Subject: Folding quadcopter for survey crews

Hello,

We run inspection and survey crews, and we need an electric four-rotor drone that one person can carry to site, unfold and fly. We expect to take 120 a year. The size class is fixed at 650 mm between opposite motors.

It must lift 4.3 kg of battery and payload together, and the battery's place must be able to carry all of that. Without them it should weigh no more than 2.5 kg. Our packs are six-cell lithium, 22.2 V, up to 16 Ah and 190 x 80 x 60 mm, with XT60 connectors. At full load we want 15 minutes of hover from a 16 Ah pack, with a fifth of the charge left.

Our camera mounts clamp onto two parallel 10 mm round rods at 60 mm centres. The rods must take 30 N together, reach at least 50 mm ahead of the body and stand at least 250 mm above the ground. We balance the aircraft about its centre before each flight.

For transport it goes into a case 500 x 500 mm and 460 mm high inside, with propellers and landing gear on. Folding must need no tools and no unplugging.

It lands on rough tracks: descents of 1 m/s on hard ground, and slopes to 15 degrees. It flies in dry weather, in air up to 40 °C. It must hold position by satellite and compass, be visible at dusk, and have its motors stopped from the handset.

Build cost should stay under 2,500 euros each, without battery and handset. That includes any tooling, spread over the first year.

Regards,
Head of field operations

# The design

**What full load asks of the rotors**

I budget 2.0 kg for the empty aircraft, so take-off mass is 6.3 kg and the weight is 61.8 N. Each rotor carries 15.5 N in hover.

Adjacent motors stand 325 x √2 = 460 mm apart, which limits the propeller. An 18 inch propeller (457 mm) would leave about 2 mm between tips. A 13 inch one (330 mm) would take 381/330, or 15%, more power for the same thrust. I choose 15 x 5.5 inch (381 mm), with 79 mm between tips.

A bought 4014 outrunner of 330 rpm per volt drives it directly. It gives 60/(2π x 330) = 0.029 N·m per ampere. At full throttle I count on 20 N for 14 A and 0.4 N·m. The controller's 25 A limit allows 0.72 N·m while the rotor speeds up. A gearbox would add mass and wear for torque that the motor already has.

Power goes with thrust to the power 1.5, so hover takes 14 x (15.5/20)^1.5 = 9.5 A a motor, 38 A in all. Four fifths of 16 Ah then lasts 20 minutes.

**A metre of rotors in a half-metre case**

Open, the rotors sweep 650 + 381 = 1,031 mm across the diagonal, so the arms must fold. Sideways, the pivots would stand 158 mm apart along each side of the body. Two arms, each 213 mm from pivot to motor, would overlap there and need two levels. Removable arms would mean unplugging. I fold them down beside the landing gear, whose height the camera needs anyway. The motor axes then hang 99 mm above the floor. The blades are parked 20 degrees aslant, so that neighbouring tips pass 130 mm apart in height.

Each hinge has a root block between the body plates and a sleeve on the arm. The pin lies 7.5 mm below the arm's axis, so thrust presses the butt faces together above it. The pin hole in the sleeve is 4.2 mm for a 4 mm pin, which leaves the faces to carry the flight load. A hand-turned collar, M28 x 1, draws the joint shut over 6 mm of thread. It then slides back, 18 mm in all, to uncover the hinge. A side latch would be quicker, but it would pull on one side of the joint only.

The arm's proof load is 25 N, a quarter over a rotor's thrust. Where the 20 x 0.8 mm tube leaves its sleeve, that gives 25 x 170 / 223 = 19 MPa. A 1.5 mm wall would add about 24 g an arm for strength that isn't needed.

**Plates, tubes and the ground**

The root blocks sit between two 2 mm plates, 28 mm apart. The proof load acts 236 mm from the middle of a root, so the plates see 25 x 236 / 30 = 197 N of push and pull. A single plate would have to take that moment in bending.

Carbon would be lighter, by about 13 g an arm tube at the same section. I use 7075 aluminium for tubes, body plates and battery tray. It takes pins, slots and pinch clamps on a thin wall without bushes, and it comes as stock for sawing and routing, which helps the cost. To win back mass, these three plates are pocketed to 0.8 mm between the load paths. The deck and the mast's platform carry little, so they are plain phenolic laminate.

The pack hangs under the body. On top, it would raise the centre of gravity and stand in the way of the autopilot. The tray leaves 69 mm under the rail hangers for the 60 mm pack. Four posts and both leg mounts hold it.

The rails run in rubber bushes under the bottom plate. With 15 N at the front end of each, the stress at the front hanger is 15 x 90 / 49.3 = 27 MPa.

The legs splay 17 degrees to skids 306 mm apart. In a landing on the skids' ends, each skid takes 31 N for every g, 131 mm out from its tee: 31 x 131 / 58 = 70 MPa a g. The nylon leg mount is weaker. I estimate 12 MPa a g in it, still to be tested.

Volume settles the other processes. A leg mount joins a sloping socket, a flange and a foot, and we need only 240 a year. I print it and the other nylon fittings from powder, because a mould would weigh on each aircraft's cost. Hinge and clamp pieces are turned and milled. Motors, controllers, propellers and radios are catalogue parts.

**Current, compass and wires through a hinge**

The battery feeds a power module and a central board, which has one outlet for each speed controller. The controllers lie on two aluminium shelves between the plates, so their heat spreads into metal. I leave the motor path unfused, because a blown fuse would drop the aircraft. Current limits and the autopilot's monitoring guard it against overload, but not against a short circuit, so the leads' routing is to be checked for chafing before release.

The compass must stand away from these currents. On the deck it would be right above them. I put the satellite and compass unit on a mast 145 mm behind the centre, carried by the rails' rear ends. It clears the blades' circles by 29 mm. The mast folds back for transport once a hand nut is run up it.

The motor and lamp leads run inside the arm. Their way through the hinge is 14 x 9 mm, so the 12 x 5.2 mm motor plug passes and nothing is soldered on the airframe. Folding draws 15 mm of loom out of a loop in the body that holds 25 mm. A nylon liner in the root keeps the sliding loom off metal edges. A groove in the sleeve lets it bend at 22 mm radius, three times its diameter. A lamp closes each arm's end, white on the front arms and red on the rear ones.

**Putting it together**

The bottom plate gets its hangers, leg mounts, power board and tray first. Complete arms are screwed down next, then shelves and controllers, then the top plate. Legs, rails and mast follow, then the autopilot, the deck and last the propellers. For service, two screws free a propeller, four screws and a cable tie free the deck, and the peelable silicone under a lamp gives access to the motor leads.

**Against the email**

- Motor spacing, 650 mm: met.
- Lift, 4.3 kg: missed. It hovers in still air, but thrust is 80 N, 1.3 times the weight. That is a thin margin in gusts, chosen to keep motors and current small, and it could bring the aircraft down on someone. Motors and propellers must lift about twice the weight, as is usual: at 6.6 kg that is 2 x 64.7 / 4 = 32 N a rotor, and more for their own added mass. Controllers, plugs, leads and arms have to be worked out again for that thrust. The posts hold the whole 42 N easily, at 11 N each. So does the tray at rest: even if it were 0.8 mm thick all over, its slotted middle would see 42 x 104 / 4 / 5.4 = 202 MPa, under half of its yield. In landings it is to be tested.
- Empty mass, 2.5 kg: the budget is 2.0 kg. My piece-by-piece estimate, with the leads, is nearer 2.3 kg, which would leave thrust of 1.24 times the weight and 19 minutes of hover, so it is to be weighed. The stronger drives may add no more than the 0.2 kg still free.
- Pack: met, with 69 mm of height and 99 mm between posts. It overhangs the 125 mm tray at both ends.
- Hover, 15 minutes: 20 by calculation, to be tested.
- Rods: 10 mm at 60 mm centres, 60 mm ahead of the body, undersides 285 mm above the ground: met. 30 N is met for strength: at the rods' tips it pulls each screw of the front hangers with 15 x 190 / 100 / 2 = 14 N. Unbalanced at the rods' tips, though, it would need all 40 N of the front rotors in hover, so your balancing is essential.
- Case: met. With the arms square to its walls the aircraft needs 451 x 451 mm, set by the skid ends, and 414 mm to the antenna's tip. With pack and payload, one person carries 6.6 kg and the case.
- No tools, no unplugging: met, with hand-turned collars and nut, and 10 mm of loom to spare.
- Slope, 15 degrees: met. Even with all the mass at arm height it tips at atan(150/320) = 25 degrees.
- Landing at 1 m/s: not shown, and to be tested, the leg mounts first. Printed nylon of about 48 MPa bears 48/12 = 4 g there. A springy stop then needs 1²/(4 x 9.81) = 0.025 m, and the foam gives under 5 mm. I have to work out what skids and legs add, and thicken the mounts if it falls short.
- 40 °C: to be tested. I estimate that the controllers warm by 37 K. The air is 6% thinner than at 20 °C, so the stronger drives must be chosen for their thrust in it.
- Dry weather: met. There are no seals against rain.
- Position hold: equipment fitted, to be tested. Dusk lamps: fitted, with red ones on the two rear arms; how far they show at 6 mA each needs a trial. Four white lamps wouldn't show which way the nose points, and a pilot could steer towards people by mistake.
- Motor stop: provided by the handset's switch. Only unplugging the pack isolates everything.
- Cost: not costed. Parts, assembly and tooling for 120 have to be priced against your 2,500 euros before release. Printed nylon, stock tube, catalogue drives and one outline for deck and tray serve it.

One more limit: a fresh pack at full throttle may give about 72 A. The battery inlet is rated 60 A, and 120 A in bursts, so full throttle is for short climbs. Timing them can't be left to the pilot: I set the autopilot to keep bursts under 120 A and to bring any longer draw down to 60 A, at some cost in climb. The stronger drives will take more, 4 x 14 x (32/20)^1.5 = 113 A at 32 N a rotor, so whether 120 A still lifts twice the weight with their added mass is to be checked.

I have yet to put the stronger drives into the model that follows. I won't release it for flight until they are in.

design.py (build123d, millimetres) builds the pieces and their assembly, and ends with product, the parts list, where each made piece names the folder of its shop programs. Its other words: bodies: what moves as one, the first standing still; joins: how the copies of a body hold; joints: a tree, each at 0 in the pose drawn; after: joints that move first; holds_by: the pair that keeps a setting, or hand, or load; stops: copies that meet at the end of a range; cables: drawn only; order: each copy with the way it comes from, and how far; show: about six seconds of the product at work; carries: the load of its use; yearly: how many are made in a year; spec: the ratings, loads, sizes and flows of such a product; drives: what moves each axis; tools: tool points with their payload; balances: it walks, flies, swims or balances. Part 1 of 3:

FILE: design.py
"""Folding 650 mm X-quadcopter: two plates, four folding arms with direct-drive rotors, tall skid gear, payload rails."""
import functools
import math

from build123d import *


# The arms lie on X and Y. The body has axes of its own, turned between them: u forward, v to its left.
WHEELBASE = 650
MOTOR_AT = WHEELBASE / 2
ARM_Z = 320
HEADING = -135

# Screws
M3_CLEAR, M25_CLEAR, M22_CLEAR = 3.2, 2.7, 2.4
PITCH = {2.5: 0.45, 3: 0.5}
BUTTON_HEAD = {2.5: (4.7, 1.4, 1.5), 3: (5.7, 1.65, 2)}  # ISO 7380: across, high, key
LOCK_NUT = {2.5: (5, 2, 2.75), 3: (5.5, 2.4, 4)}  # ISO 10511: flats, hexagon's height, height
SUNK_HEAD = 6.72  # ISO 10642 M3
DRILL_POINT = 118

# Body plates
PLATE_T = 2
PLATE_GAP = 28
BODY_SIZE = 160
BODY_CORNER = 99  # from the centre to the cut corner
CORNER_R = 3
BOTTOM_Z = ARM_Z - PLATE_GAP / 2 - PLATE_T  # undersides
TOP_Z = ARM_Z + PLATE_GAP / 2
ROOT_HOLES_AT, ROOT_HOLES_ACROSS = (83, 94.5), 10.5
ROOT_SIGHT_AT, ROOT_SIGHT = 88, (5, 10)
CABLE_SLOT_AT, CABLE_SLOT = 65.5, (9, 27)
STRIP_WALL, STRIP_LIP = 0.8, 1.5  # on the edge of the rear slot
SPARE_HOLES = ((0, 56), (0, 76), (12, 54), (12, 77), (18, 56), (18, 75), (27, 46), (48, 25))
SPARE_HOLE_D = 2.4
OVAL_AT, OVAL = (70, 17.5), (11, 16)
EYE_AT, EYE = 52, (26, 18)
# Pockets in the undersides, as u from, to and v from, to, in all four quarters. The bands that carry legs, posts and arms stay whole
POCKET_FLOOR, POCKET_R = 0.8, 3
TOP_POCKETS = ((-14, 14, 1, 23), (-14, 14, 25, 48), (-14, 14, 50, 73), (16, 44, 1, 23), (16, 44, 25, 48), (16, 40, 50, 73), (46, 58, -16, 16), (46, 77, 18, 41))
BOTTOM_POCKETS = ((1, 18, -18, 18), (20, 37, -18, 18), (-18, 18, 20, 44), (27, 45, 20, 44), (55, 77, 28, 41))
TAIL_POCKETS = ((-62, -39, -18, 18), (-77, -64, -7, 7))  # in the bottom plate, at the rear only

# Deck and battery tray
DECK = (125, 120)
DECK_CUT = 10
DECK_SLOTS = ((31, 5.5), (44, 22), (35, 34), (32.5, 51))
DECK_SLOT = (27, 2.4)
DECK_WINDOW_AT, DECK_WINDOW = 54.5, (10, 17)
DECK_HOLES = ((28, 43), (42, 28), (58.5, 37))
TRAY_POCKETS = ((1, 15, 1, 23), (1, 15, 25, 47), (17, 48, 8.5, 19), (22, 50, 37, 47))
PRESS_NUT_HOLE, PRESS_NUT, PRESS_NUT_SHANK = 4.2, (6.3, 1.5), 1.4  # M3 self-clinching nut: across, high
POST_AT, POST_D = 52, 5
DECK_POST, TRAY_POST = 50, 90
POST_THREAD, POST_DRILL, POST_CHAMFER = 7.5, 10, 0.3
DECK_Z = TOP_Z + PLATE_T + DECK_POST
TRAY_Z = BOTTOM_Z - TRAY_POST - PLATE_T

# Arm hinge. Its pieces have Z along the arm and Y up, from the butt faces.
BUTT_AT = 107
ROOT_FROM = 78
ROOT_WINDOW, ROOT_WINDOW_R = (15, 14), 3
ROOT_WELL = (14, 13)  # a second window, from plate to plate
ROOT_THREAD_DEPTH = (PLATE_GAP - ROOT_WINDOW[1]) / 2
LOCK_THREAD, LOCK_PITCH, LOCK_RELIEF = 28, 1, 2  # M28 x 1
LOCK_RELIEF_D = 26.4
FLANGE_D, FLANGE_L = 26.6, 13
WIRE_WAY, WIRE_WAY_UP, WIRE_WAY_ROUND = (14, 9), 4.5, 1.5  # the motor's MR30 plug goes through
LINER_WALL, LINER_FLANGE, LINER_SHORT, LINER_ROUND = 1, (2, 1.5), 0.3, 0.7  # the loom slides 15 in this nylon liner as the arm folds; flange: wide, thick
FAIRLEAD_R, FAIRLEAD_W, FAIRLEAD_L = 18.5, 8, 14.2  # a groove over the tongue: the folded loom lies in it at R22, three diameters
FAIRLEAD_RELIEF, FAIRLEAD_RELIEF_DROP = (11, 5, 2), 1.5  # takes off the feather edges between the groove and the lugs' pockets
PIN_D, PIN_L, PIN_DROP = 4, 16, 7.5  # ISO 8752
STOP_DROP = 12.3  # a flat under the flange lies on the root's face when the arm hangs
PIN_AHEAD = STOP_DROP - PIN_DROP
PIN_RUN = 4.2  # loose, so that the butt faces seat and carry the flight load
LUG_R, LUG_CLEAR = 4.5, 0.3
TONGUE_W, LUG_PLAY = 8, 0.06
LUG_GAP = TONGUE_W + LUG_PLAY
DRAG_RING, DRAG_SEAT_D, DRAG_SEAT_DEPTH = (5, 1.5), 7.8, 1.1  # an O-ring in each cheek, squeezed 25%: 0.4 N m brakes the arm's fall
SLEEVE_D, SLEEVE_L, SLEEVE_NOSE = 23, 48, (0.4, 1.2)  # the nose leads the collar's O-ring on
SLEEVE_FUNNEL = 17  # leads the plug into the wire way
SLEEVE_SLIT, SLEEVE_SLIT_L = 1.5, 12  # one at each side and one below, all under the clamp ring
KEY_PIN, KEY_PIN_AT, KEY_PIN_SUNK = (2.5, 4), 42, 0.1  # ISO 8752, through sleeve and tube, under the clamp ring
COLLAR_D, COLLAR_L, COLLAR_LIP = 31, 24, 5
COLLAR_AT = BUTT_AT + FLANGE_L + COLLAR_LIP - COLLAR_L
COLLAR_THREAD_L, COLLAR_RELIEF_D, COLLAR_BORE, COLLAR_LIP_D = 6.5, 28.3, 26.9, 23.15
ORING = (SLEEVE_D, 1.5)  # in the collar's lip, squeezed 17% onto the plain sleeve, greased
ORING_AT, ORING_GROOVE_D, ORING_GROOVE_W = 20.7, 25.5, 2
FLUTES, FLUTE_D, FLUTE_END_R, FLUTE_DEPTH, FLUTE_L = 14, 5, 2, 0.6, (17, 13.5)  # long and short in turn
RING_D, RING_L, RING_SLIT, RING_EDGE, RING_TAPER = 27, 12, 1, 0.3, 1.4
RING_LUG_DROP, RING_LUG_W = 17, 10
RING_SCREW_DROP, RING_SEAT, RING_SEAT_D = 14, 4, 5
RING_AT = BUTT_AT + SLEEVE_L - RING_L
COLLAR_TRAVEL = RING_AT - COLLAR_AT - COLLAR_L
FOLD = 90
CLAMP_PLAY = 0.05
LEAD_IN = 0.5

# Arm tube and motor mount. The mount's pieces have Z along the arm and Y up, from the motor's axis.
TUBE_D, TUBE_EDGE = 20, 0.3  # the tubes are sold to h9
TUBE_WALL = 0.8  # of arms, legs and rails
TUBE_INSERT = 30
TUBE_FROM = BUTT_AT + SLEEVE_L - TUBE_INSERT
SADDLE_W, SADDLE_TOP, SADDLE_IN, SADDLE_OUT, SADDLE_EDGE = 30, 15, 20, 18, 1
TUBE_L = MOTOR_AT + SADDLE_OUT - TUBE_FROM
NOSE_D, NOSE_L, NOSE_GROOVE_AT, NOSE_GROOVE = 24, 7, 2, (0.6, 0.3)
DOWEL, DOWEL_AT, DOWEL_SUNK = (2.5, 6), 12, 0.1  # ISO 2338, in the saddle
DOWEL_HOLE = DOWEL[0] - 0.02  # reamed, for a press fit
DOWEL_SLOT = DOWEL[0] + CLAMP_PLAY  # in the tube's end: it sets the motor upright, and stops the saddle
DOWEL_SLOT_L = SADDLE_OUT - DOWEL_AT + DOWEL_SLOT / 2
SPLIT = 0.5  # the gap that the clamp screws close
CLAMP_FROM, CLAMP_TO = -19.5, 16
CLAMP_LEDGE, CLAMP_BLEND = 9, 6.5
SCALLOP_AT, SCALLOP_R, SCALLOP_L, SCALLOP_DEPTH = 14, 8, 7, 2
CLAMP_SCREW_AT, CLAMP_THREAD, CLAMP_DRILL = 12.5, 8.5, 10.5
SIDE_WINDOW, SIDE_WINDOW_R = (10, 8), 2
MOTOR_PCD, MOTOR_SEAT_T, MOTOR_SCREW_SEAT_D, SHAFT_OPENING = 25, 4, 6.2, 10  # four M3 on a 25 circle

# Lamp dome, with Z along the arm from the tube's end
DOME_STRAIGHT, DOME_RISE, DOME_WALL = 1, 3.5, 1.5
DOME_SPIGOT_D, DOME_SPIGOT_L = TUBE_D - 2 * TUBE_WALL - 0.4, 5
DOME_NOTCH_W, DOME_NOTCH_Y = 9.6, 4.6
LAMP_BOARD_D, LAMP_BOARD_FLAT, LAMP_BOARD_T, LAMP_BOARD_AT = 14.5, 3.4, 1, -2
LAMP_PADS_Y, LAMP_PADS_PITCH = -5, 3.6

# Motor 4014, 330 rpm/V, from its mounting face
MOTOR_D, MOTOR_H = 44.8, 34
BASE_FOOT_D, BASE_T, BASE_H = 37, 4.5, 8
BEARING_D, BEARING_W, BEARINGS_AT = 11, 4, (1.5, 21)  # 694ZZ
BEARING_TUBE_D = 15
SHAFT_D, SHAFT_PILOT = 4, 2.5
STATOR_D, STATOR_H, STATOR_AT, TEETH, TOOTH_W, YOKE_D = 40, 14, 9.5, 18, 2.2, 21
COIL_RISE = 2.5
MAGNETS, MAGNET_W, AIR_GAP = 24, 4.4, 0.2
CAN_AT, CAN_H, CAN_WALL = 8.5, 15.5, 1
BELL_RIM, BELL_HUB_D, BELL_HUB_H, SPOKES, SPOKE_W = 2.5, 20, 6, 6, 4.5
PHASE_LEAD_D, PHASE_LEAD_Z = 3, 3.6  # 16 AWG silicone wire
LOOM_D, LOOM_TIE_AT = 7.3, TUBE_FROM + 3  # the leads in their braided sleeve; a tie keeps it in the tube, so the fold draws its slack from the body
TIE_STRAP, TIE_HEAD = (2.5, 1), (5, 4.7, 3.6)

# Propeller 15 x 5.5
PROP_D, PROP_PITCH, PROP_HUB_D, PROP_HUB_T, PROP_SCREWS = 381, 140, 23, 3, 12
PROP_ROOT = (  # radius; leading edge y, z; trailing edge y, z; thickness
    (2, 10.9, 1.5, -10.9, 1.5, 2.5), (10, 11.1, 1.7, -11.2, 1.4, 2.5), (20, 11.6, 4.4, -12.7, 1, 2.9),
    (31, 12, 8.8, -16.3, 0, 3.3), (45, 12.3, 11.6, -19.7, -0.6, 3.4))
PROP_BLADE = (  # radius; leading edge y; trailing edge y, z; thickness. The pitch gives the leading edge's height.
    (61, 12.8, -21.9, -0.4, 3.2), (80, 12.8, -23, 0.3, 2.9), (101, 12.5, -22.2, 1, 2.5), (125, 11.2, -19, 1.7, 2.1), (148, 9.8, -15.4, 2.4, 1.7),
    (165, 8.7, -12.8, 3, 1.4), (177, 7.5, -11.2, 4, 1.2), (185, 5.6, -10.4, 5, 1), (PROP_D / 2, 1, -9.4, 5.9, 0.8))
PROP_CAMBER = 0.04
CAP_D, CAP_T, CAP_EDGE = 20, 2.5, 0.3
PROP_ANGLES = (87, -3, 99, 0)

# Landing gear. A leg's pieces have X along the skid and Z up the leg, from the skid's axis.
FOAM_D, FOAM_L, FOAM_AT, FOAM_BORE = 19, 130, 20, 9
FOAM_SEGMENTS, FOAM_SLIT_W, FOAM_SLIT_DEPTH = 9, 0.7, 0.8
SKID_D, SKID_WALL, SKID_L, SKID_V, SKID_Z = 10, 1, 317, 153, FOAM_D / 2
END_CAP_D, END_CAP_L, END_CAP_END, END_CAP_BORE = 12.5, 9.5, 1.5, 9.4
LEG_D, LEG_L, LEG_FROM, SPLAY = 16, 290, 6.5, 17
PRINT_PLAY = 0.3
SOCKET_D, SOCKET_FROM, SOCKET_SLIT, SOCKET_SLIT_L = 20, 191, 2.4, 17
CRADLE_FROM, CRADLE_TO, CRADLE_BACK = 216, 288, 4  # between sleeve and cap the tube lies bare, in a cradle
CRADLE_W, CRADLE_T, CRADLE_BEVEL = (18, 25), 6.5, 4.5  # its back widens toward the flange, as the moment of a heel landing grows: 12 MPa a g
KEY_SLOT, KEY_SLOT_L = 3, 8  # squares the skid to the body
LEG_TOP_V = SKID_V - (BOTTOM_Z - SKID_Z) * math.tan(math.radians(SPLAY))
LEG_FLANGE, LEG_FLANGE_T, LEG_FLANGE_V = (37, 30), 5.5, 65
LEG_SCREWS, LEG_NUT_SEAT = (28, 22), 3.5
WEB_T = 5
WEB_EDGE = ((50, 301), (56, 280), (58.5, 255), (57.5, 232), (61, 215))  # v, z of the web's free edge
WEB_WINDOWS = (((63, 264), (63, 245), (74, 231)), ((64, 234), (66, 217), (78, 216)))
FOOT_W, FOOT_T, FOOT_FROM, FOOT_TO = 29, 6, 51, 64
FOOT_SCREW_AT = (10, 55)
PINCH_AT, PINCH_OUT, PINCH_D, PINCH_W, PINCH_POCKET = 196, 12, 8, 8.5, 2
TEE_D, TEE_L, TEE_H, TEE_SLIT = 14, 38, 27, 1.4
TEE_LUG_AT, TEE_LUG_Z, TEE_LUG_D, TEE_LUG_W = 13.2, 22, 8, 8.5
TEE_CROSS_Z, TEE_CROSS_SEAT, TEE_SEAT_D = 13, 9.4, 7

# Payload rails, 10 mm on 60 mm centres, and their platform
RAIL_D, RAIL_L, RAIL_FRONT, RAIL_SPACING = 10, 330, 140, 60
HANGER_DROP, HANGER_D, HANGER_T, HANGER_AT = 13.5, 21.5, 6.5, 50
HANGER_SCREWS, HANGER_PILOT, HANGER_PILOT_DEPTH = 14, 1.75, 5.2
GROMMET_HOLE, GROMMET_WEB, GROMMET_D, GROMMET_FLANGE, GROMMET_BORE = 14, 1.5, 18, 2, 10
GROMMET_RECESS, HANGER_BORE = 18.6, 13.4  # the bore squeezes the grommet 15% onto the rail
BODY_HANGER_CHIN, BODY_HANGER_BORE = 7.5, 11.7  # flat below, so that 69 stays clear over the tray for a 16 Ah pack
BUSH_D, BUSH_FLANGE = 12, (14, 1)
RAIL_Z = BOTTOM_Z - HANGER_DROP
PLATFORM, PLATFORM_AT, PLATFORM_R, PLATFORM_HANGERS = (65, 93), -143.5, 5, 39
PLATFORM_SLOT, PLATFORM_SLOT_V = (22, 3), (21, 39)
PLATFORM_Z = RAIL_Z - HANGER_DROP - PLATE_T

# Folding mast, from the platform's top
MAST_AT = -145.5
MAST_FOOT_D, MAST_FOOT_T, MAST_FOOT_PCD = 26, 2, 20
MAST_THREAD, MAST_PITCH, MAST_THREAD_FROM, MAST_THREAD_TO, MAST_RELIEF_D = 10, 0.75, 3.6, 7, 8.8  # M10 x 0.75
MAST_FORK_D, MAST_PIVOT, MAST_KNUCKLE = 9, 11.6, 4.6
MAST_PIN_D, MAST_PIN_L, MAST_PIN_RUN = 2, 8, 2.2  # ISO 8752
MAST_RING_BORE, MAST_RING_CORD = 9, 2  # the nut squeezes this O-ring 20%, and stays tight
MAST_TONGUE_D, MAST_TONGUE_W, MAST_TONGUE_TIP, MAST_SLOT = 6, 3, 2.4, 3.15
MAST_SHOULDER_T, MAST_SPIGOT_D, MAST_SPIGOT_L = 1.6, 3.9, 14
MAST_NUT_D, MAST_NUT_BORE, MAST_NUT_LIP, MAST_NUT_LIP_D, MAST_NUT_THREAD_L = 12.6, 9.2, 1.5, 6.2, 5
MAST_NUT_LIFT = 14  # clears the hinge
MAST_ROD_AT = MAST_PIVOT + MAST_KNUCKLE + MAST_SHOULDER_T
MAST_NUT_L = MAST_ROD_AT + MAST_NUT_LIP - MAST_THREAD_FROM
MAST_D, MAST_L = 6, 83
MAST_SOCKET_D, MAST_SOCKET_L = 4, MAST_SPIGOT_L + 1  # bonded on the stem
MAST_FLAT, MAST_FLAT_L = 0.5, 5  # the seat's screw bears in it, on solid rod: it fixes the compass's heading and keeps the seat on
SEAT_HUB_D, SEAT_H, SEAT_D, SEAT_T, SEAT_BORE, SEAT_DEPTH, SEAT_SCREW_AT = 12, 21, 30, 2, 6.1, 17, 11
SEAT_TAPER, SEAT_SCREW_L = (1.5, 4), 4
SEAT_AT = MAST_ROD_AT + MAST_L - SEAT_DEPTH
PUCK_D, PUCK_H, TAPE_T = 50, 14.4, 1
PUCK_BEARING, PUCK_BUTTON_AT, PUCK_BUTTON_D, PUCK_LAMP_AT, PUCK_LAMP = 60, 16, 5, 22.5, (4, 1.6)
SEAM = 0.4

# The GNSS lead is tied to the mast and runs taut to an eye on the top plate. What the fold takes lies in one turn under the deck, where it is tied again, so no tug reaches its plug.
GNSS_LEAD_D, GNSS_WRAP = 3, 4.8
MAST_TIE_AT, MAST_TIE_BEARING, MAST_TIE_LEAD = SEAT_AT - 23, 135, 2.1  # the lead crosses it aslant
MAST_NUT_TRAVEL = MAST_TIE_AT - TIE_HEAD[1] / 2 - MAST_THREAD_FROM - MAST_NUT_L
CLIP_AT, CLIP_BORE, CLIP_W, CLIP_T, CLIP_BEND, CLIP_SCREW_AT, CLIP_END = (-76, 12), 4, 8, 1.2, 1, 8, 12  # the eye, a nylon P-clip
TIE_BASE_AT, TIE_BASE, TIE_BRIDGE, TIE_TUNNEL = (-43, 14), (12.5, 12.5, 1), (7, 5, 3.2), (3.2, 1.4)  # between two of the deck's slots

# Electronics
BOARD, BOARD_T, BOARD_HOLES, BOARD_SPACER = (60, 56), 1.6, 45, 4
BOARD_Z = BOTTOM_Z + PLATE_T + BOARD_SPACER
XT30_AT, XT30, XT30_POLES, XT30_BODY, XT30_NOSE, XT30_PLUG_L = 8, (10.2, 5.2), 5, 8, 6, 13
XT60, XT60_POLES, XT60_BODY, XT60_NOSE = (15.6, 8.2), 7.2, 16, 8
XT30_HOLE, XT60_HOLE = 1.9, 2.7
POLARITY = {"red": -1, "black": 1}  # the side in Y of each pole of an XT connector: plus at the flat side, minus at the cut corners
PLUG_GRIP = 0.02  # a side
XT30_EDGES = [(side * way * XT30_AT, side * BOARD[1] / 2, side * 90) for side in (1, -1) for way in (1, -1)] + [(BOARD[0] / 2, 0, 0)]  # u, v, facing
XT60_EDGE = (-BOARD[0] / 2, 0, 180)
INLET_AT, INLET_SCREWS, INLET_FLANGE, INLET_L = (-33, 60), 21.5, (27.5, 12, 2.5), 17
HOLDER = (28, 22, 7.5)
HOLDER_SPIGOT, HOLDER_WALL, HOLDER_RIM, HOLDER_PLAY = (15.4, 19), 1.2, 1.5, 0.2  # the battery plug goes through
INLET_Z = BOTTOM_Z - HOLDER[2]
MODULE, MODULE_PAD = (22, 24, 12), 2
SHELF, SHELF_AT, SHELF_T, SHELF_POST = (27, 124), 32.5, 1.5, 12
SHELF_Z = BOARD_Z + BOARD_T + SHELF_POST
ESC, ESC_AT, GAP_PAD = (30, 20, 5.5), (35, 32), (28, 18, 0.5)
MR30, MR30_POLES, MR30_AT, LAMP_PORT_AT = (12, 5.2), 3.5, -3, 6.5
AUTOPILOT, AUTOPILOT_PAD = (84.8, 44, 12.4), 2
AUTOPILOT_SCREW, AUTOPILOT_LAMPS = (33, -17), (28, 17, 4)  # lamps: u, v, pitch
AUTOPILOT_USB = (29, 6)  # u, height, in the right wall, where a straight plug has room
USB_C = (8.9, 3.2, 6.5)
GH_PITCH, GH_PLUG, GH_DEPTH = 1.25, (4.4, 6), 3  # JST-GH
GH_ROW, GH_PORTS = 17, {"radio": (7, 6), "receiver": (-6, 5), "power": (-18, 6), "gnss": (-33, 10)}  # u, poles; as the Pixhawk connector standard
PWM_AT, PWM_PITCH, PWM_PORTS, PWM_PLUG, PWM_DEPTH = -35, 3.2, 8, (7.6, 2.5, 14), 6  # 3-pole servo plugs
RADIO, RADIO_AT = (53, 28, 10.7), (20.5, 36.5)
SMA_D, SMA_PITCH, SMA_L, SMA_V = 6.35, 0.7, 6, 3  # SMA, 1/4-36 UNS
ANTENNA_D, ANTENNA_OUT, ANTENNA_H, ANTENNA_LEAN = 9.5, 21, 72, 3
RADIO_SEAMS, RADIO_LAMP = (6, 2), (1, -8.5)  # seams: from the front, from the floor
RECEIVER, RECEIVER_AT = (24, 14, 5), (0, -66)
AERIAL_AT, AERIAL_BLOCK, AERIAL_SCREWS = (-31, -74), (22, 10, 8), (8, 1)
AERIAL_D, AERIAL_BORE, AERIAL_L, AERIAL_V, AERIAL_DIP = 3, 2, 60, 90, 30
HORN_AT, HORN_D, HORN_FROM, HORN_SEAT, HORN_TO = 2, 6, 6, 11, 20

ON_Z = (Align.CENTER, Align.CENTER, Align.MIN)
UNDER_Z = (Align.CENTER, Align.CENTER, Align.MAX)


def outline(plane, *points):
    with BuildSketch(plane) as sketch:
        Polygon(*points, align=None)
    return sketch.sketch


def half_section(*points):
    """Radius and height of a round piece about Z."""
    return outline(Plane.XZ, *points)


def mirrored(*points):
    """Each point in all four quarters."""
    return sorted({(su * u, sv * v) for u, v in points for su in (1, -1) for sv in (1, -1)})


def corners(size):
    return mirrored((size[0] / 2, size[1] / 2))


def point_length(d):
    return d / 2 / math.tan(math.radians(DRILL_POINT / 2))


def tapped_hole(d, thread, drilled):
    """A blind tapped hole, down from z = 0."""
    core = d - PITCH[d]
    with BuildPart() as hole:
        revolve(half_section((0, 0), (d / 2, 0), (d / 2, -thread), (core / 2, -thread), (core / 2, -drilled), (0, -drilled - point_length(core))), Axis.Z)
    return hole.part


def tube(d, length, wall):
    with BuildPart() as part:
        Cylinder(d / 2, length, align=ON_Z)
        Cylinder(d / 2 - wall, length, align=ON_Z, mode=Mode.SUBTRACT)
    return part.part


def chamfered_tube(d, length, wall=TUBE_WALL):
    with BuildPart() as part:
        add(tube(d, length, wall))
        chamfer(part.edges().filter_by(GeomType.CIRCLE), TUBE_EDGE)
    return part.part



DIAGONALS = [Rot(0, 0, 45 + 90 * k) for k in range(4)]
ROOT_HOLES = [tuple((turn * Pos(at, side * ROOT_HOLES_ACROSS)).position)[:2] for turn in DIAGONALS for at in ROOT_HOLES_AT for side in (1, -1)]
POSTS = mirrored((POST_AT, POST_AT))
HANGERS = mirrored((HANGER_AT, RAIL_SPACING / 2))
HANGER_HOLES = [(u, v + side * HANGER_SCREWS / 2) for u, v in HANGERS for side in (1, -1)]
LEG_HOLES = mirrored(*[(u, LEG_FLANGE_V + v) for u, v in corners(LEG_SCREWS)])
FOOT_HOLES = mirrored(FOOT_SCREW_AT)
BOARD_POSTS = corners((BOARD_HOLES, BOARD_HOLES))
INLET_HOLES = [(INLET_AT[0] + side * INLET_SCREWS / 2, INLET_AT[1]) for side in (1, -1)]
AERIAL_PILOTS = [(side * AERIAL_SCREWS[0], AERIAL_SCREWS[1]) for side in (1, -1)]
AERIAL_HOLES = [(AERIAL_AT[0] + u, AERIAL_AT[1] + v) for u, v in AERIAL_PILOTS]
PLATFORM_RINGS = corners((PLATFORM_HANGERS, RAIL_SPACING))
PLATFORM_HOLES = [(u, v + side * HANGER_SCREWS / 2) for u, v in PLATFORM_RINGS for side in (1, -1)]
MAST_FOOT_HOLES = [tuple((turn * Pos(MAST_FOOT_PCD / 2, 0)).position)[:2] for turn in DIAGONALS]
MAST_HOLES = [(MAST_AT - PLATFORM_AT + u, v) for u, v in MAST_FOOT_HOLES]
CLIP_HOLE = (CLIP_AT[0], CLIP_AT[1] - CLIP_SCREW_AT)


def body_outline():
    with BuildSketch() as sketch:
        Rectangle(BODY_SIZE, BODY_SIZE)
        Rectangle(2 * BODY_CORNER, 2 * BODY_CORNER, rotation=45, mode=Mode.INTERSECT)
        fillet(sketch.vertices(), CORNER_R)
    return sketch.sketch


def pockets(quartered, single=()):
    with BuildSketch() as sketch:
        for row in (*quartered, *single):
            u0, u1, v0, v1 = row
            middle = ((u0 + u1) / 2, (v0 + v1) / 2)
            with Locations(*([middle] if row in single else mirrored(middle))):
                RectangleRounded(u1 - u0, v1 - v0, POCKET_R)
    return sketch.sketch


def make_top_plate():
    with BuildPart() as plate:
        extrude(body_outline(), PLATE_T)
        with BuildSketch():
            with Locations(*mirrored((CABLE_SLOT_AT, 0))):
                RectangleRounded(*CABLE_SLOT, CORNER_R)
            with PolarLocations(ROOT_SIGHT_AT, 4, 45):
                RectangleRounded(*ROOT_SIGHT, 1.2)
            with Locations(*ROOT_HOLES, *POSTS):
                Circle(M3_CLEAR / 2)
            with Locations(*mirrored(*SPARE_HOLES)):
                Circle(SPARE_HOLE_D / 2)
            with Locations(CLIP_HOLE):
                Circle(3 / 2)
        extrude(amount=PLATE_T, mode=Mode.SUBTRACT)
        extrude(pockets(TOP_POCKETS), PLATE_T - POCKET_FLOOR, mode=Mode.SUBTRACT)
    return plate.part


def make_bottom_plate():
    with BuildPart() as plate:
        extrude(body_outline(), PLATE_T)
        with BuildSketch():
            with Locations(*mirrored(OVAL_AT)):
                SlotOverall(OVAL[1], OVAL[0], rotation=90)
            with Locations((EYE_AT, 0)):
                SlotOverall(*EYE)
            with Locations(INLET_AT):  # the inlet holder's spigot lines this opening
                RectangleRounded(*[size + 2 * HOLDER_PLAY for size in HOLDER_SPIGOT], CORNER_R)
            with Locations(*ROOT_HOLES, *POSTS, *LEG_HOLES, *BOARD_POSTS):
                Circle(M3_CLEAR / 2)
            with Locations(*INLET_HOLES):
                Circle(M25_CLEAR / 2)
            with Locations(*HANGER_HOLES, *AERIAL_HOLES):
                Circle(M22_CLEAR / 2)
        extrude(amount=PLATE_T, mode=Mode.SUBTRACT)
        extrude(pockets(BOTTOM_POCKETS, TAIL_POCKETS), PLATE_T - POCKET_FLOOR, mode=Mode.SUBTRACT)
    return plate.part


def make_deck():
    with BuildPart() as deck:
        with BuildSketch() as shape:
            Rectangle(*DECK)
            chamfer(shape.vertices(), DECK_CUT)
            fillet(shape.vertices(), CORNER_R)
            with Locations(*mirrored(*DECK_SLOTS)):
                SlotOverall(*DECK_SLOT, mode=Mode.SUBTRACT)
            with Locations(*mirrored((DECK_WINDOW_AT, 0))):
                RectangleRounded(*DECK_WINDOW, 1.2, mode=Mode.SUBTRACT)
            with Locations(*POSTS):
                Circle(M3_CLEAR / 2, mode=Mode.SUBTRACT)
            with Locations(*FOOT_HOLES):
                Circle(PRESS_NUT_HOLE / 2, mode=Mode.SUBTRACT)
            with Locations(*mirrored(*DECK_HOLES)):
                Circle(SPARE_HOLE_D / 2, mode=Mode.SUBTRACT)
        extrude(amount=PLATE_T)
    return deck.part


def make_battery_tray():
    """It has the deck's outline, slots and holes."""
    with BuildPart() as tray:
        add(make_deck())
        extrude(pockets(TRAY_POCKETS), PLATE_T - POCKET_FLOOR, mode=Mode.SUBTRACT)
    return tray.part


def make_platform():
    with BuildPart() as platform:
        with BuildSketch():
            RectangleRounded(*PLATFORM, PLATFORM_R)
            with Locations(*mirrored(*[(0, v) for v in PLATFORM_SLOT_V])):
                SlotOverall(*PLATFORM_SLOT, mode=Mode.SUBTRACT)
            with Locations(*PLATFORM_HOLES):
                Circle(M22_CLEAR / 2, mode=Mode.SUBTRACT)
            with Locations(*MAST_HOLES):
                Circle(M25_CLEAR / 2, mode=Mode.SUBTRACT)
        extrude(amount=PLATE_T)
    return platform.part


def post(length):
    with BuildPart() as part:
        Cylinder(POST_D / 2, length, align=ON_Z)
        chamfer(part.edges().filter_by(GeomType.CIRCLE), POST_CHAMFER)
        with Locations(Pos(0, 0, length), Rot(180, 0, 0)):
            add(tapped_hole(3, POST_THREAD, POST_DRILL), mode=Mode.SUBTRACT)
    return part.part


def make_deck_post():
    return post(DECK_POST)


def make_tray_post():
    return post(TRAY_POST)


# ---- Folding arm

PIVOT = Plane((0, -PIN_DROP, PIN_AHEAD), x_dir=(0, 1, 0), z_dir=(1, 0, 0))  # sketches here: x up, y along the arm
ROOT_BACK, ROOT_FRONT = ROOT_FROM - BUTT_AT, BODY_CORNER - BUTT_AT
ROOT_TAPS = [(side * ROOT_HOLES_ACROSS, at - BUTT_AT) for at in ROOT_HOLES_AT for side in (1, -1)]
LINER_SEAT = LINER_WALL + PRINT_PLAY / 2  # so much wider all round is the root's way


def wire_way(grown=0):
    with BuildSketch() as sketch:
        with Locations((0, WIRE_WAY_UP)):
            SlotOverall(WIRE_WAY[0] + 2 * grown, WIRE_WAY[1] + 2 * grown)
    return sketch.sketch


def fairlead():
    """The groove that opens the sleeve's wire way on the inside of the bend, from the butt face to the way's floor."""
    centre = (0, WIRE_WAY_UP - WIRE_WAY[1] / 2 - FAIRLEAD_R, FAIRLEAD_L)
    with BuildPart() as groove:
        with BuildSketch(Plane(centre)):
            with Locations((0, FAIRLEAD_R + FAIRLEAD_W / 2)):
                Circle(FAIRLEAD_W / 2)
        revolve(axis=Axis(centre, (-1, 0, 0)), revolution_arc=90)
    return groove.part


def lug_lead_in():
    """About the pin: the chamfer round the front half of a lug's inner face."""
    with BuildPart() as lead_in:
        revolve(half_section((LUG_R - LEAD_IN, LUG_GAP / 2), (LUG_R + LEAD_IN, LUG_GAP / 2), (LUG_R + LEAD_IN, LUG_GAP / 2 + 2 * LEAD_IN)), Axis.Z, 180)
    return lead_in.part


def make_hinge_root():
    thread_chamfer, middle = (LOCK_THREAD - FLANGE_D) / 2, (ROOT_BACK + ROOT_FRONT) / 2
    with BuildPart() as root:
        with Locations((0, 0, ROOT_BACK)):
            Box(PLATE_GAP, PLATE_GAP, ROOT_FRONT - ROOT_BACK, align=ON_Z)
        revolve(half_section((0, ROOT_FRONT), (LOCK_RELIEF_D / 2, ROOT_FRONT), (LOCK_RELIEF_D / 2, ROOT_FRONT + LOCK_RELIEF), (LOCK_THREAD / 2, ROOT_FRONT + LOCK_RELIEF),
                             (LOCK_THREAD / 2, -thread_chamfer), (FLANGE_D / 2, 0), (0, 0)), Axis.Z)
        with BuildPart():  # two lugs, inside the collar's bore
            with BuildSketch(PIVOT):
                Circle(LUG_R)
                Rectangle(2 * LUG_R, PIN_AHEAD, align=(Align.CENTER, Align.MAX))
            extrude(amount=PIN_L / 2, both=True)
            Box(LUG_GAP, FLANGE_D, FLANGE_D, mode=Mode.SUBTRACT)
            Cylinder(FLANGE_D / 2, FLANGE_D, mode=Mode.INTERSECT)
        with Locations(PIVOT):
            Cylinder(PIN_D / 2, FLANGE_D, mode=Mode.SUBTRACT)
            with Locations(Rot(0, 0, 0), Rot(0, 180, 0)):
                add(lug_lead_in(), mode=Mode.SUBTRACT)
        extrude(wire_way(LINER_SEAT), ROOT_BACK, mode=Mode.SUBTRACT)
        for plane, (length, across) in ((Plane.YZ, ROOT_WINDOW), (Plane.XZ, ROOT_WELL)):
            with BuildSketch(plane):
                with Locations((0, middle)):
                    RectangleRounded(across, length, ROOT_WINDOW_R)
            extrude(amount=PLATE_GAP, both=True, mode=Mode.SUBTRACT)
        with BuildSketch(Plane.XZ):
            with Locations(*ROOT_TAPS):
                Circle(3 / 2)
        extrude(amount=PLATE_GAP, both=True, mode=Mode.SUBTRACT)
    return root.part


def make_root_liner():
    """From the root's inner face. It is bonded in, and keeps the loom off every edge of the root."""
    (wide, thick), length = LINER_FLANGE, -ROOT_BACK - LINER_SHORT
    with BuildPart() as liner:
        extrude(wire_way(LINER_WALL), length)
        extrude(wire_way(wide), -thick)
        extrude(wire_way(), length, both=True, mode=Mode.SUBTRACT)
        fillet(liner.faces().sort_by(Axis.Z)[0].inner_wires()[0].edges(), WIRE_WAY_ROUND)
        fillet(liner.faces().sort_by(Axis.Z)[-1].inner_wires()[0].edges(), LINER_ROUND)
    return liner.part


def make_hinge_sleeve():
    seat, bore = SLEEVE_L - TUBE_INSERT, (TUBE_D + CLAMP_PLAY) / 2
    with BuildPart() as sleeve:
        revolve(half_section(
            (0, 0), (FLANGE_D / 2 - 0.3, 0), (FLANGE_D / 2, 0.3), (FLANGE_D / 2, FLANGE_L - 0.3), (FLANGE_D / 2 - 0.3, FLANGE_L), (SLEEVE_D / 2, FLANGE_L),
            (SLEEVE_D / 2, SLEEVE_L - SLEEVE_NOSE[1]), (SLEEVE_D / 2 - SLEEVE_NOSE[0], SLEEVE_L), (bore + LEAD_IN, SLEEVE_L), (bore, SLEEVE_L - LEAD_IN), (bore, seat),
            (SLEEVE_FUNNEL / 2, seat), (0, seat - point_length(SLEEVE_FUNNEL))), Axis.Z)
        extrude(wire_way(), seat, mode=Mode.SUBTRACT)
        fillet(sleeve.faces().sort_by(Axis.Z)[0].inner_wires()[0].edges(), WIRE_WAY_ROUND)
        add(fairlead(), mode=Mode.SUBTRACT)
        with BuildSketch():
            with Locations((0, -FAIRLEAD_RELIEF_DROP)):
                SlotOverall(*FAIRLEAD_RELIEF[:2])
        extrude(amount=FAIRLEAD_RELIEF[2], mode=Mode.SUBTRACT)
        with Locations((0, -STOP_DROP, 0)):
            Box(FLANGE_D, FLANGE_D, FLANGE_L, align=(Align.CENTER, Align.MAX, Align.MIN), mode=Mode.SUBTRACT)
        room = LUG_R + LUG_CLEAR
        with BuildSketch(PIVOT.offset(TONGUE_W / 2)) as pocket:  # room for a lug through the whole fold
            with Locations((room, room)):
                Rectangle(FLANGE_D, FLANGE_D, align=Align.MAX)
            fillet(pocket.vertices().sort_by(Axis((0, 0, 0), (1, 1, 0)))[-1], room)
        side = extrude(amount=FLANGE_D, mode=Mode.SUBTRACT)
        mirror(side, Plane.YZ, mode=Mode.SUBTRACT)
        with Locations(PIVOT), Locations(Rot(0, 0, 0), Rot(180, 0, 0)), Locations((0, 0, TONGUE_W / 2)):
            Cylinder(DRAG_SEAT_D / 2, DRAG_SEAT_DEPTH, align=UNDER_Z, mode=Mode.SUBTRACT)
        with BuildSketch(PIVOT):  # the tongue's heel is round about the pin
            Rectangle(2 * PIN_AHEAD, 2 * PIN_AHEAD, align=Align.MAX)
            Circle(PIN_AHEAD, mode=Mode.SUBTRACT)
            Circle(PIN_RUN / 2)
        extrude(amount=TONGUE_W, both=True, mode=Mode.SUBTRACT)
        with BuildSketch(Plane.YZ, Plane.XZ, Plane.YZ.rotated((0, 0, 180))):
            with Locations((0, SLEEVE_L)):
                SlotOverall(2 * SLEEVE_SLIT_L, SLEEVE_SLIT, rotation=90)
        extrude(amount=SLEEVE_D, mode=Mode.SUBTRACT)
        with Locations(Plane((0, 0, KEY_PIN_AT), z_dir=(0, 1, 0))):
            Cylinder(KEY_PIN[0] / 2, SLEEVE_D, align=ON_Z, mode=Mode.SUBTRACT)
    return sleeve.part


def flute(length):
    """Down from z = 0, round at its end."""
    with BuildPart() as cut:
        Cylinder(FLUTE_D / 2, length, align=UNDER_Z)
        fillet(cut.edges().group_by(Axis.Z)[0], FLUTE_END_R)
    return cut.part


def make_lock_collar():
    lip, relief_end, groove_end = COLLAR_L - COLLAR_LIP, COLLAR_THREAD_L + LOCK_RELIEF, ORING_AT + ORING_GROOVE_W
    with BuildPart() as collar:
        revolve(half_section(
            (LOCK_THREAD / 2, 0), (COLLAR_D / 2 - LEAD_IN, 0), (COLLAR_D / 2, LEAD_IN), (COLLAR_D / 2, COLLAR_L - 1), (COLLAR_D / 2 - 1, COLLAR_L), (COLLAR_LIP_D / 2, COLLAR_L),
            (COLLAR_LIP_D / 2, groove_end), (ORING_GROOVE_D / 2, groove_end), (ORING_GROOVE_D / 2, ORING_AT), (COLLAR_LIP_D / 2, ORING_AT),
            (COLLAR_LIP_D / 2, lip + LEAD_IN), (COLLAR_LIP_D / 2 + LEAD_IN, lip), (COLLAR_BORE / 2, lip), (COLLAR_BORE / 2, relief_end),
            (COLLAR_RELIEF_D / 2, relief_end), (COLLAR_RELIEF_D / 2, COLLAR_THREAD_L), (LOCK_THREAD / 2, COLLAR_THREAD_L)), Axis.Z)
        for k, length in enumerate(FLUTE_L):
            with Locations((0, 0, COLLAR_L)), PolarLocations(COLLAR_D / 2 - FLUTE_DEPTH + FLUTE_D / 2, FLUTES // 2, k * 360 / FLUTES):
                add(flute(length), mode=Mode.SUBTRACT)
    return collar.part


def ring_outline():
    """The ring, drawn down into its lug along two tangents."""
    toe = Vector(RING_LUG_W / 2, -RING_LUG_DROP)
    touch = (toe.normalized() * (RING_D / 2)).rotate(Axis.Z, math.degrees(math.acos(RING_D / 2 / toe.length)))
    with BuildSketch() as sketch:
        Circle(RING_D / 2)
        Polygon((-toe.X, toe.Y), (toe.X, toe.Y), (touch.X, touch.Y), (-touch.X, touch.Y), align=None)
    return sketch.sketch


def make_clamp_ring():
    with BuildPart() as ring:
        extrude(ring_outline(), RING_L)
        chamfer(ring.edges().group_by(Axis.Z)[-1], RING_TAPER)
        chamfer(ring.edges().group_by(Axis.Z)[0], RING_EDGE)
        Cylinder((SLEEVE_D + CLAMP_PLAY) / 2, RING_L, align=ON_Z, mode=Mode.SUBTRACT)
        chamfer(ring.edges().filter_by(GeomType.CIRCLE).group_by(SortBy.RADIUS)[0], RING_EDGE)
        Box(RING_SLIT, RING_D, 2 * RING_D, align=(Align.CENTER, Align.MAX, Align.CENTER), mode=Mode.SUBTRACT)
        with Locations(Plane((RING_SEAT, -RING_SCREW_DROP, RING_L / 2), z_dir=(1, 0, 0))):
            Cylinder(RING_SEAT_D / 2, RING_D, align=ON_Z, mode=Mode.SUBTRACT)
            Cylinder(M25_CLEAR / 2, RING_SEAT, align=UNDER_Z, mode=Mode.SUBTRACT)
            Cylinder(2.5 / 2, RING_D, align=UNDER_Z, mode=Mode.SUBTRACT)
    return ring.part


def make_arm_tube():
    with BuildPart() as arm:
        add(chamfered_tube(TUBE_D, TUBE_L))
        with BuildSketch(Plane.XZ):  # both on top, in one line
            with Locations((0, BUTT_AT + KEY_PIN_AT - TUBE_FROM)):
                Circle(KEY_PIN[0] / 2)
            with Locations((0, TUBE_L)):
                SlotOverall(2 * DOWEL_SLOT_L, DOWEL_SLOT, rotation=90)
                RegularPolygon(DOWEL_SLOT / 2 + LEAD_IN, 4)
        extrude(amount=-TUBE_D, mode=Mode.SUBTRACT)
    return arm.part


def make_loom_tie():
    """Pulled tight on the loom inside the tube. It can't pass the wire way, so the fold draws its slack from the body."""
    r, (width, thick) = LOOM_D / 2, TIE_STRAP
    with BuildPart() as tie:
        Cylinder(r + thick, width)
        with Locations((0, -r - TIE_HEAD[2] / 2, 0)):
            Box(TIE_HEAD[0], TIE_HEAD[2], TIE_HEAD[1])
        Cylinder(r, width, mode=Mode.SUBTRACT)
    return tie.part


CLAMP_SCREWS = mirrored((CLAMP_SCREW_AT, CLAMP_SCREW_AT))
MOTOR_SCREWS = [tuple((turn * Pos(MOTOR_PCD / 2, 0)).position)[:2] for turn in DIAGONALS]


def side_window():
    with BuildSketch(Plane.YZ) as sketch:
        RectangleRounded(SIDE_WINDOW[1], SIDE_WINDOW[0], SIDE_WINDOW_R)
    return sketch.sketch


def make_motor_saddle():
    bore, nose_end = (TUBE_D + CLAMP_PLAY) / 2, -SADDLE_IN - NOSE_L
    with BuildPart() as saddle:
        with Locations((0, SPLIT / 2, -SADDLE_IN)):
            Box(SADDLE_W, SADDLE_TOP - SPLIT / 2, SADDLE_IN + SADDLE_OUT, align=(Align.CENTER, Align.MIN, Align.MIN))
        chamfer(saddle.edges().filter_by(Axis.Z).group_by(Axis.Y)[-1], SADDLE_EDGE)
        revolve(half_section((SADDLE_W / 2, -SADDLE_IN), (SADDLE_W, -SADDLE_IN), (SADDLE_W, SADDLE_W / 2 - SADDLE_IN)), Axis.Z, mode=Mode.SUBTRACT)  # the inner corners are turned off
        revolve(half_section((0, nose_end), (NOSE_D / 2 - 0.3, nose_end), (NOSE_D / 2, nose_end + 0.3), (NOSE_D / 2, -SADDLE_IN), (0, -SADDLE_IN)), Axis.Z)
        with BuildSketch(Plane.XZ):
            with Locations((NOSE_D / 2, nose_end + NOSE_GROOVE_AT)):
                Rectangle(2 * NOSE_GROOVE[1], NOSE_GROOVE[0], align=(Align.CENTER, Align.MAX))
        revolve(axis=Axis.Z, mode=Mode.SUBTRACT)
        revolve(half_section((0, nose_end), (bore + LEAD_IN, nose_end), (bore, nose_end + LEAD_IN), (bore, SADDLE_OUT), (0, SADDLE_OUT)), Axis.Z, mode=Mode.SUBTRACT)
        extrude(side_window(), SADDLE_W, both=True, mode=Mode.SUBTRACT)
        with Locations(*[Plane((x, SADDLE_TOP - MOTOR_SEAT_T, z), z_dir=(0, -1, 0)) for x, z in MOTOR_SCREWS]):
            Cylinder(MOTOR_SCREW_SEAT_D / 2, SADDLE_TOP, align=ON_Z, mode=Mode.SUBTRACT)
            Cylinder(M3_CLEAR / 2, MOTOR_SEAT_T, align=UNDER_Z, mode=Mode.SUBTRACT)
        with Locations(Plane((0, SADDLE_TOP, 0), z_dir=(0, 1, 0))):
            Cylinder(SHAFT_OPENING / 2, SADDLE_TOP, align=UNDER_Z, mode=Mode.SUBTRACT)
        with Locations(Plane((0, SADDLE_TOP, DOWEL_AT), z_dir=(0, 1, 0))):
            Cylinder(DOWEL_HOLE / 2, SADDLE_TOP, align=UNDER_Z, mode=Mode.SUBTRACT)
        with Locations(*[Plane((x, SPLIT / 2, z), z_dir=(0, -1, 0)) for x, z in CLAMP_SCREWS]):
            add(tapped_hole(2.5, CLAMP_THREAD, CLAMP_DRILL), mode=Mode.SUBTRACT)
    return saddle.part


def clamp_outline():
    with BuildSketch() as sketch:
        with Locations((0, -SPLIT / 2)):
            Rectangle(SADDLE_W, CLAMP_LEDGE - SPLIT / 2, align=(Align.CENTER, Align.MAX))
        Circle(NOSE_D / 2)
        fillet([v for v in sketch.vertices() if abs(v.Y + CLAMP_LEDGE) < 0.01 and abs(v.X) < NOSE_D / 2], CLAMP_BLEND)
        with Locations((0, -SPLIT / 2)):
            Rectangle(SADDLE_W, NOSE_D, align=(Align.CENTER, Align.MIN), mode=Mode.SUBTRACT)
    return sketch.sketch


def scallop():
    """Relieves the clamp's ledge between its screws."""
    with BuildPart() as cut:
        with BuildSketch(Plane.XZ):
            SlotCenterToCenter(SCALLOP_L, 2 * SCALLOP_R, rotation=90)
            split(bisect_by=Plane.YZ)
        revolve(axis=Axis.Z)
    return cut.part


def make_motor_clamp():
    with BuildPart() as clamp:
        extrude(Pos(0, 0, CLAMP_FROM) * clamp_outline(), CLAMP_TO - CLAMP_FROM, dir=(0, 0, 1))
        Cylinder((TUBE_D + CLAMP_PLAY) / 2, 4 * SADDLE_IN, mode=Mode.SUBTRACT)
        extrude(side_window(), SADDLE_W, both=True, mode=Mode.SUBTRACT)
        with BuildSketch(Plane.XZ):
            with Locations(*CLAMP_SCREWS):
                Circle(M25_CLEAR / 2)
        extrude(amount=NOSE_D, mode=Mode.SUBTRACT)
        with Locations(*[(side * SCALLOP_AT, SCALLOP_DEPTH - SCALLOP_R - CLAMP_LEDGE, 0) for side in (1, -1)]):
            add(scallop(), mode=Mode.SUBTRACT)
    return clamp.part


def dome_section(r, rise):
    with BuildSketch(Plane.XZ) as sketch:
        with Locations((0, DOME_STRAIGHT)):
            Ellipse(r, rise)
            Rectangle(r, rise, align=Align.MIN, mode=Mode.INTERSECT)
        Rectangle(r, DOME_STRAIGHT, align=Align.MIN)
    return sketch.sketch


def make_lamp_dome():
    inside = LAMP_BOARD_D / 2 - 0.5
    with BuildPart() as dome:
        revolve(dome_section(TUBE_D / 2, DOME_RISE), Axis.Z)
        revolve(half_section((0, 0), (0, -DOME_SPIGOT_L), (DOME_SPIGOT_D / 2 - 0.3, -DOME_SPIGOT_L), (DOME_SPIGOT_D / 2, 0.6 - DOME_SPIGOT_L), (DOME_SPIGOT_D / 2, 0)), Axis.Z)
        with BuildPart(mode=Mode.SUBTRACT):  # the lamps' room, with a shoulder for their board
            revolve(dome_section(inside, DOME_RISE - DOME_WALL), Axis.Z)
            Cylinder(inside, DOME_SPIGOT_L, align=UNDER_Z)
            with Locations((0, 0, LAMP_BOARD_AT + LAMP_BOARD_T)):
                Cylinder(LAMP_BOARD_D / 2 + PRINT_PLAY, DOME_SPIGOT_L, align=UNDER_Z)
            with Locations((0, LAMP_BOARD_FLAT + PRINT_PLAY, 0)):
                Box(TUBE_D, TUBE_D, 2 * TUBE_D, align=(Align.CENTER, Align.MIN, Align.CENTER), mode=Mode.SUBTRACT)
        with BuildSketch(Plane.XY):  # the motor's leads turn into the tube through this notch
            with Locations((0, DOME_NOTCH_Y)):
                RectangleRounded(DOME_NOTCH_W, TUBE_D, 1, align=(Align.CENTER, Align.MIN))
        extrude(amount=TUBE_D, both=True, mode=Mode.SUBTRACT)
    return dome.part


def make_lamp_board():
    with BuildPart() as board:
        with BuildSketch():
            Circle(LAMP_BOARD_D / 2)
            with Locations((0, LAMP_BOARD_FLAT)):
                Rectangle(LAMP_BOARD_D, LAMP_BOARD_D, align=(Align.CENTER, Align.MIN), mode=Mode.SUBTRACT)
        extrude(amount=LAMP_BOARD_T)
    return board.part

def make_red_lamp_board():
    """The same board with red lamps, for the rear arms. They shine through the white dome."""
    return make_lamp_board()


# ---- Motor, bought complete

def make_motor_base():
    top, rim = BEARINGS_AT[1] + BEARING_W, MOTOR_D / 2 - 0.3
    with BuildPart() as base:
        revolve(half_section(
            (BEARING_D / 2, 0), (BASE_FOOT_D / 2, 0), (BASE_FOOT_D / 2 + 0.5, 3), (rim, BASE_H - 1.5), (rim, BASE_H), (rim - 1.4, BASE_H), (BASE_FOOT_D / 2 - 0.5, BASE_T),
            (BEARING_TUBE_D / 2 + 1, BASE_T), (BEARING_TUBE_D / 2 + 1, STATOR_AT), (BEARING_TUBE_D / 2, STATOR_AT), (BEARING_TUBE_D / 2, top), (BEARING_D / 2, top),
            (BEARING_D / 2, BEARINGS_AT[1]), (BEARING_D / 2 - 0.8, BEARINGS_AT[1]), (BEARING_D / 2 - 0.8, BEARINGS_AT[0] + BEARING_W), (BEARING_D / 2, BEARINGS_AT[0] + BEARING_W)), Axis.Z)
        with BuildSketch():
            with Locations(*MOTOR_SCREWS):
                Circle(3 / 2)
            with PolarLocations(MOTOR_PCD / 2 + 0.5, 4):  # cooling air leaves here
                SlotOverall(10, 6, rotation=90)
        extrude(amount=BASE_T, mode=Mode.SUBTRACT)
        with BuildSketch(Plane.YZ.offset(MOTOR_PCD / 2)):  # the leads' way out
            with Locations((0, PHASE_LEAD_Z)):
                SlotOverall(3 * PHASE_LEAD_D + 0.8, PHASE_LEAD_D + 0.4)
        extrude(amount=MOTOR_D, mode=Mode.SUBTRACT)
    return base.part


def make_motor_stator():
    with BuildPart() as stator:
        with BuildSketch(Plane.XY.offset(STATOR_AT)):
            Circle(STATOR_D / 2)
            Circle(STATOR_D / 2 - 1.2, mode=Mode.SUBTRACT)
            with PolarLocations(STATOR_D / 2, TEETH, 180 / TEETH):
                Rectangle(4, 1.4, mode=Mode.SUBTRACT)
            with PolarLocations(YOKE_D / 2 - 1, TEETH):
                Rectangle((STATOR_D - YOKE_D) / 2 + 0.4, TOOTH_W, align=(Align.MIN, Align.CENTER))
            Circle(YOKE_D / 2)
            Circle(BEARING_TUBE_D / 2, mode=Mode.SUBTRACT)
        extrude(amount=STATOR_H)
    return stator.part


def make_motor_winding():
    inner, outer, middle = YOKE_D / 2 + 0.3, STATOR_D / 2 - 1.6, STATOR_AT + STATOR_H / 2
    with BuildPart() as coil:
        for r in (inner, outer):
            width = 2 * r * math.tan(math.pi / TEETH) - 0.4
            with BuildSketch(Plane.YZ.offset(r)):
                with Locations((0, middle)):
                    SlotOverall(STATOR_H + 2 * COIL_RISE, width, rotation=90)
        loft(ruled=True)
        with Locations((0, 0, middle)):
            Box(STATOR_D, TOOTH_W, STATOR_H, mode=Mode.SUBTRACT)
    with BuildPart() as winding:
        with PolarLocations(0, TEETH):
            add(coil.part)
        revolve(half_section((inner - 1, STATOR_AT - 2), (inner + 0.8, STATOR_AT - 2), (inner + 0.8, STATOR_AT - 1), (inner - 1, STATOR_AT - 1)), Axis.Z)  # links from coil to coil
    return winding.part


def make_motor_can():
    with BuildPart() as can:
        with Locations((0, 0, CAN_AT)):
            Cylinder(MOTOR_D / 2, CAN_H, align=ON_Z)
            Cylinder(MOTOR_D / 2 - CAN_WALL, CAN_H, align=ON_Z, mode=Mode.SUBTRACT)
    return can.part


def make_motor_magnets():
    """The magnets on their film of adhesive."""
    with BuildPart() as magnets:
        with BuildSketch(Plane.XY.offset(STATOR_AT)):
            Circle(MOTOR_D / 2 - CAN_WALL)
            Circle(STATOR_D / 2 + AIR_GAP, mode=Mode.SUBTRACT)
            with PolarLocations(MOTOR_D / 2 - CAN_WALL - 0.25, MAGNETS):
                Rectangle(2, math.pi * STATOR_D / MAGNETS - MAGNET_W, align=(Align.MAX, Align.CENTER), mode=Mode.SUBTRACT)
        extrude(amount=STATOR_H)
    return magnets.part


def make_motor_bell():
    r, hub, can_top, hub_foot = MOTOR_D / 2, BELL_HUB_D / 2, CAN_AT + CAN_H, MOTOR_H - BELL_HUB_H
    with BuildPart() as bell:
        revolve(half_section(
            (SHAFT_D / 2, MOTOR_H), (hub, MOTOR_H), (hub, MOTOR_H - 1), (r - 1.2, can_top + BELL_RIM + 0.3), (r, can_top + BELL_RIM - 0.5), (r, can_top), (r - CAN_WALL, can_top),
            (r - CAN_WALL, STATOR_AT + STATOR_H), (r - 2.1, STATOR_AT + STATOR_H), (r - 2.1, can_top + 1.6), (hub, MOTOR_H - 3), (hub, hub_foot),
            (2.9, hub_foot), (2.9, BEARINGS_AT[1] + BEARING_W), (SHAFT_D / 2, BEARINGS_AT[1] + BEARING_W)), Axis.Z)
        with BuildSketch(Plane.XY.offset(can_top)) as windows:
            Circle(r - 2.2)
            Circle(hub + 1, mode=Mode.SUBTRACT)
            with PolarLocations(0, SPOKES // 2, 90):
                Rectangle(MOTOR_D, SPOKE_W, mode=Mode.SUBTRACT)
            fillet(windows.vertices(), 1)
        extrude(amount=MOTOR_H, mode=Mode.SUBTRACT)
        with Locations(*mirrored((PROP_SCREWS / 2, 0))):
            Cylinder(3 / 2, MOTOR_H, align=ON_Z, mode=Mode.SUBTRACT)
    return bell.part


def make_motor_shaft():
    r, clip, top = SHAFT_D / 2, BEARINGS_AT[0], MOTOR_H + SHAFT_PILOT
    with BuildPart() as shaft:
        revolve(half_section((0, 0.1), (r, 0.1), (r, clip - 0.6), (1.6, clip - 0.6), (1.6, clip), (r, clip), (r, top - 0.4), (r - 0.4, top), (0, top)), Axis.Z)
    return shaft.part


def make_motor_circlip():
    """DIN 6799, 3.2."""
    with BuildPart() as clip:
        with BuildSketch(Plane.XY.offset(BEARINGS_AT[0] - 0.6)):
            Circle(3.5)
            Circle(1.6, mode=Mode.SUBTRACT)
            Rectangle(4, 2.7, align=(Align.MIN, Align.CENTER), mode=Mode.SUBTRACT)
        extrude(amount=0.6)
    return clip.part


def make_bearing_inner():
    with BuildPart() as ring:
        Cylinder(2.95, BEARING_W, align=ON_Z)
        Cylinder(SHAFT_D / 2, BEARING_W, align=ON_Z, mode=Mode.SUBTRACT)
    return ring.part


def make_bearing_outer():
    """The outer ring with its balls and shields."""
    with BuildPart() as ring:
        revolve(half_section((3, 0.3), (4.6, 0.3), (4.6, 0), (BEARING_D / 2, 0), (BEARING_D / 2, BEARING_W), (4.6, BEARING_W), (4.6, BEARING_W - 0.3), (3, BEARING_W - 0.3)), Axis.Z)
    return ring.part


# ---- Propeller

def blade_section(r, lead_y, lead_z, trail_y, trail_z, thick):
    """The aerofoil across the blade at radius r: its back and its face."""
    blade, edges = min(r / 30, 1), []
    for side in (1, -1):
        points = []
        for k in range(9):
            turn = math.pi * k / 8
            s = (1 - math.cos(turn)) / 2  # 0 at the trailing edge, 1 at the leading edge
            camber = blade * PROP_CAMBER * (lead_y - trail_y) * 4 * s * (1 - s)
            half = thick / 2 * math.sin(turn) * (1 + blade * 0.9 * (s - 0.6))
            points.append((r, trail_y + s * (lead_y - trail_y), trail_z + s * (lead_z - trail_z) + camber + side * half))
        edges.append(Edge.make_spline(points, parameters=list(range(9))))
    return Wire(edges)


def faired(rows):
    """The rows, with one more halfway between each two, on a smooth curve."""
    ends = [[2 * p - q for p, q in zip(rows[k], rows[inner])] for k, inner in ((0, 1), (-1, -2))]
    wide = [ends[0], *rows, ends[1]]
    between = [[(9 * (b + c) - a - d) / 16 for a, b, c, d in zip(*wide[k:k + 4])] for k in range(len(rows) - 1)]
    return [row for pair in zip(rows, between) for row in pair] + [rows[-1]]


@functools.cache
def make_propeller_ccw():
    rows = [*PROP_ROOT, *[(r, lead, z + (lead - trail) * PROP_PITCH / (2 * math.pi * r), trail, z, t) for r, lead, trail, z, t in PROP_BLADE]]
    blade = Solid.make_loft([blade_section(*row) for row in faired(rows)])
    with BuildPart() as prop:
        Cylinder(PROP_HUB_D / 2, PROP_HUB_T, align=ON_Z)
        with PolarLocations(0, 2):
            add(blade)
        with Locations((0, 0, PROP_HUB_T)):
            Cylinder(CAP_D / 2 + 0.2, CAP_T, align=ON_Z, mode=Mode.SUBTRACT)
        with BuildSketch():
            Circle(SHAFT_D / 2 + 0.02)
            with Locations(*mirrored((PROP_SCREWS / 2, 0))):
                Circle(M3_CLEAR / 2)
        extrude(amount=PROP_HUB_T, mode=Mode.SUBTRACT)
    return prop.part


def make_propeller_cw():
    with BuildPart() as prop:
        mirror(make_propeller_ccw(), Plane.XZ)
    return prop.part


def make_propeller_cap():
    with BuildPart() as cap:
        Cylinder(CAP_D / 2, CAP_T, align=ON_Z)
        chamfer(cap.edges().group_by(Axis.Z)[-1], CAP_EDGE)
        with Locations(*[(x, y, CAP_T) for x, y in mirrored((PROP_SCREWS / 2, 0))]):
            CounterSinkHole(M3_CLEAR / 2, SUNK_HEAD / 2, counter_sink_angle=90)
    return cap.part


# ---- Landing gear. The nylon fittings are sintered, as suits the yearly number.

LEG = Pos(0, SKID_V, SKID_Z) * Rot(SPLAY, 0, 0)
MOUNT = Pos(0, LEG_TOP_V, BOTTOM_Z)  # the leg mount's origin in the body
PINCH_NUT = Plane((-PINCH_W / 2, -PINCH_OUT, PINCH_AT), x_dir=(0, 0, 1), z_dir=(-1, 0, 0)).location


def cradle_section(width):
    side, back = width / 2, -CRADLE_BACK - CRADLE_T
    half = [(side, -CRADLE_BACK), (side, back + CRADLE_BEVEL), (side - CRADLE_BEVEL, back)]
    return outline(Plane.XY, *half[::-1], *[(-x, y) for x, y in half])
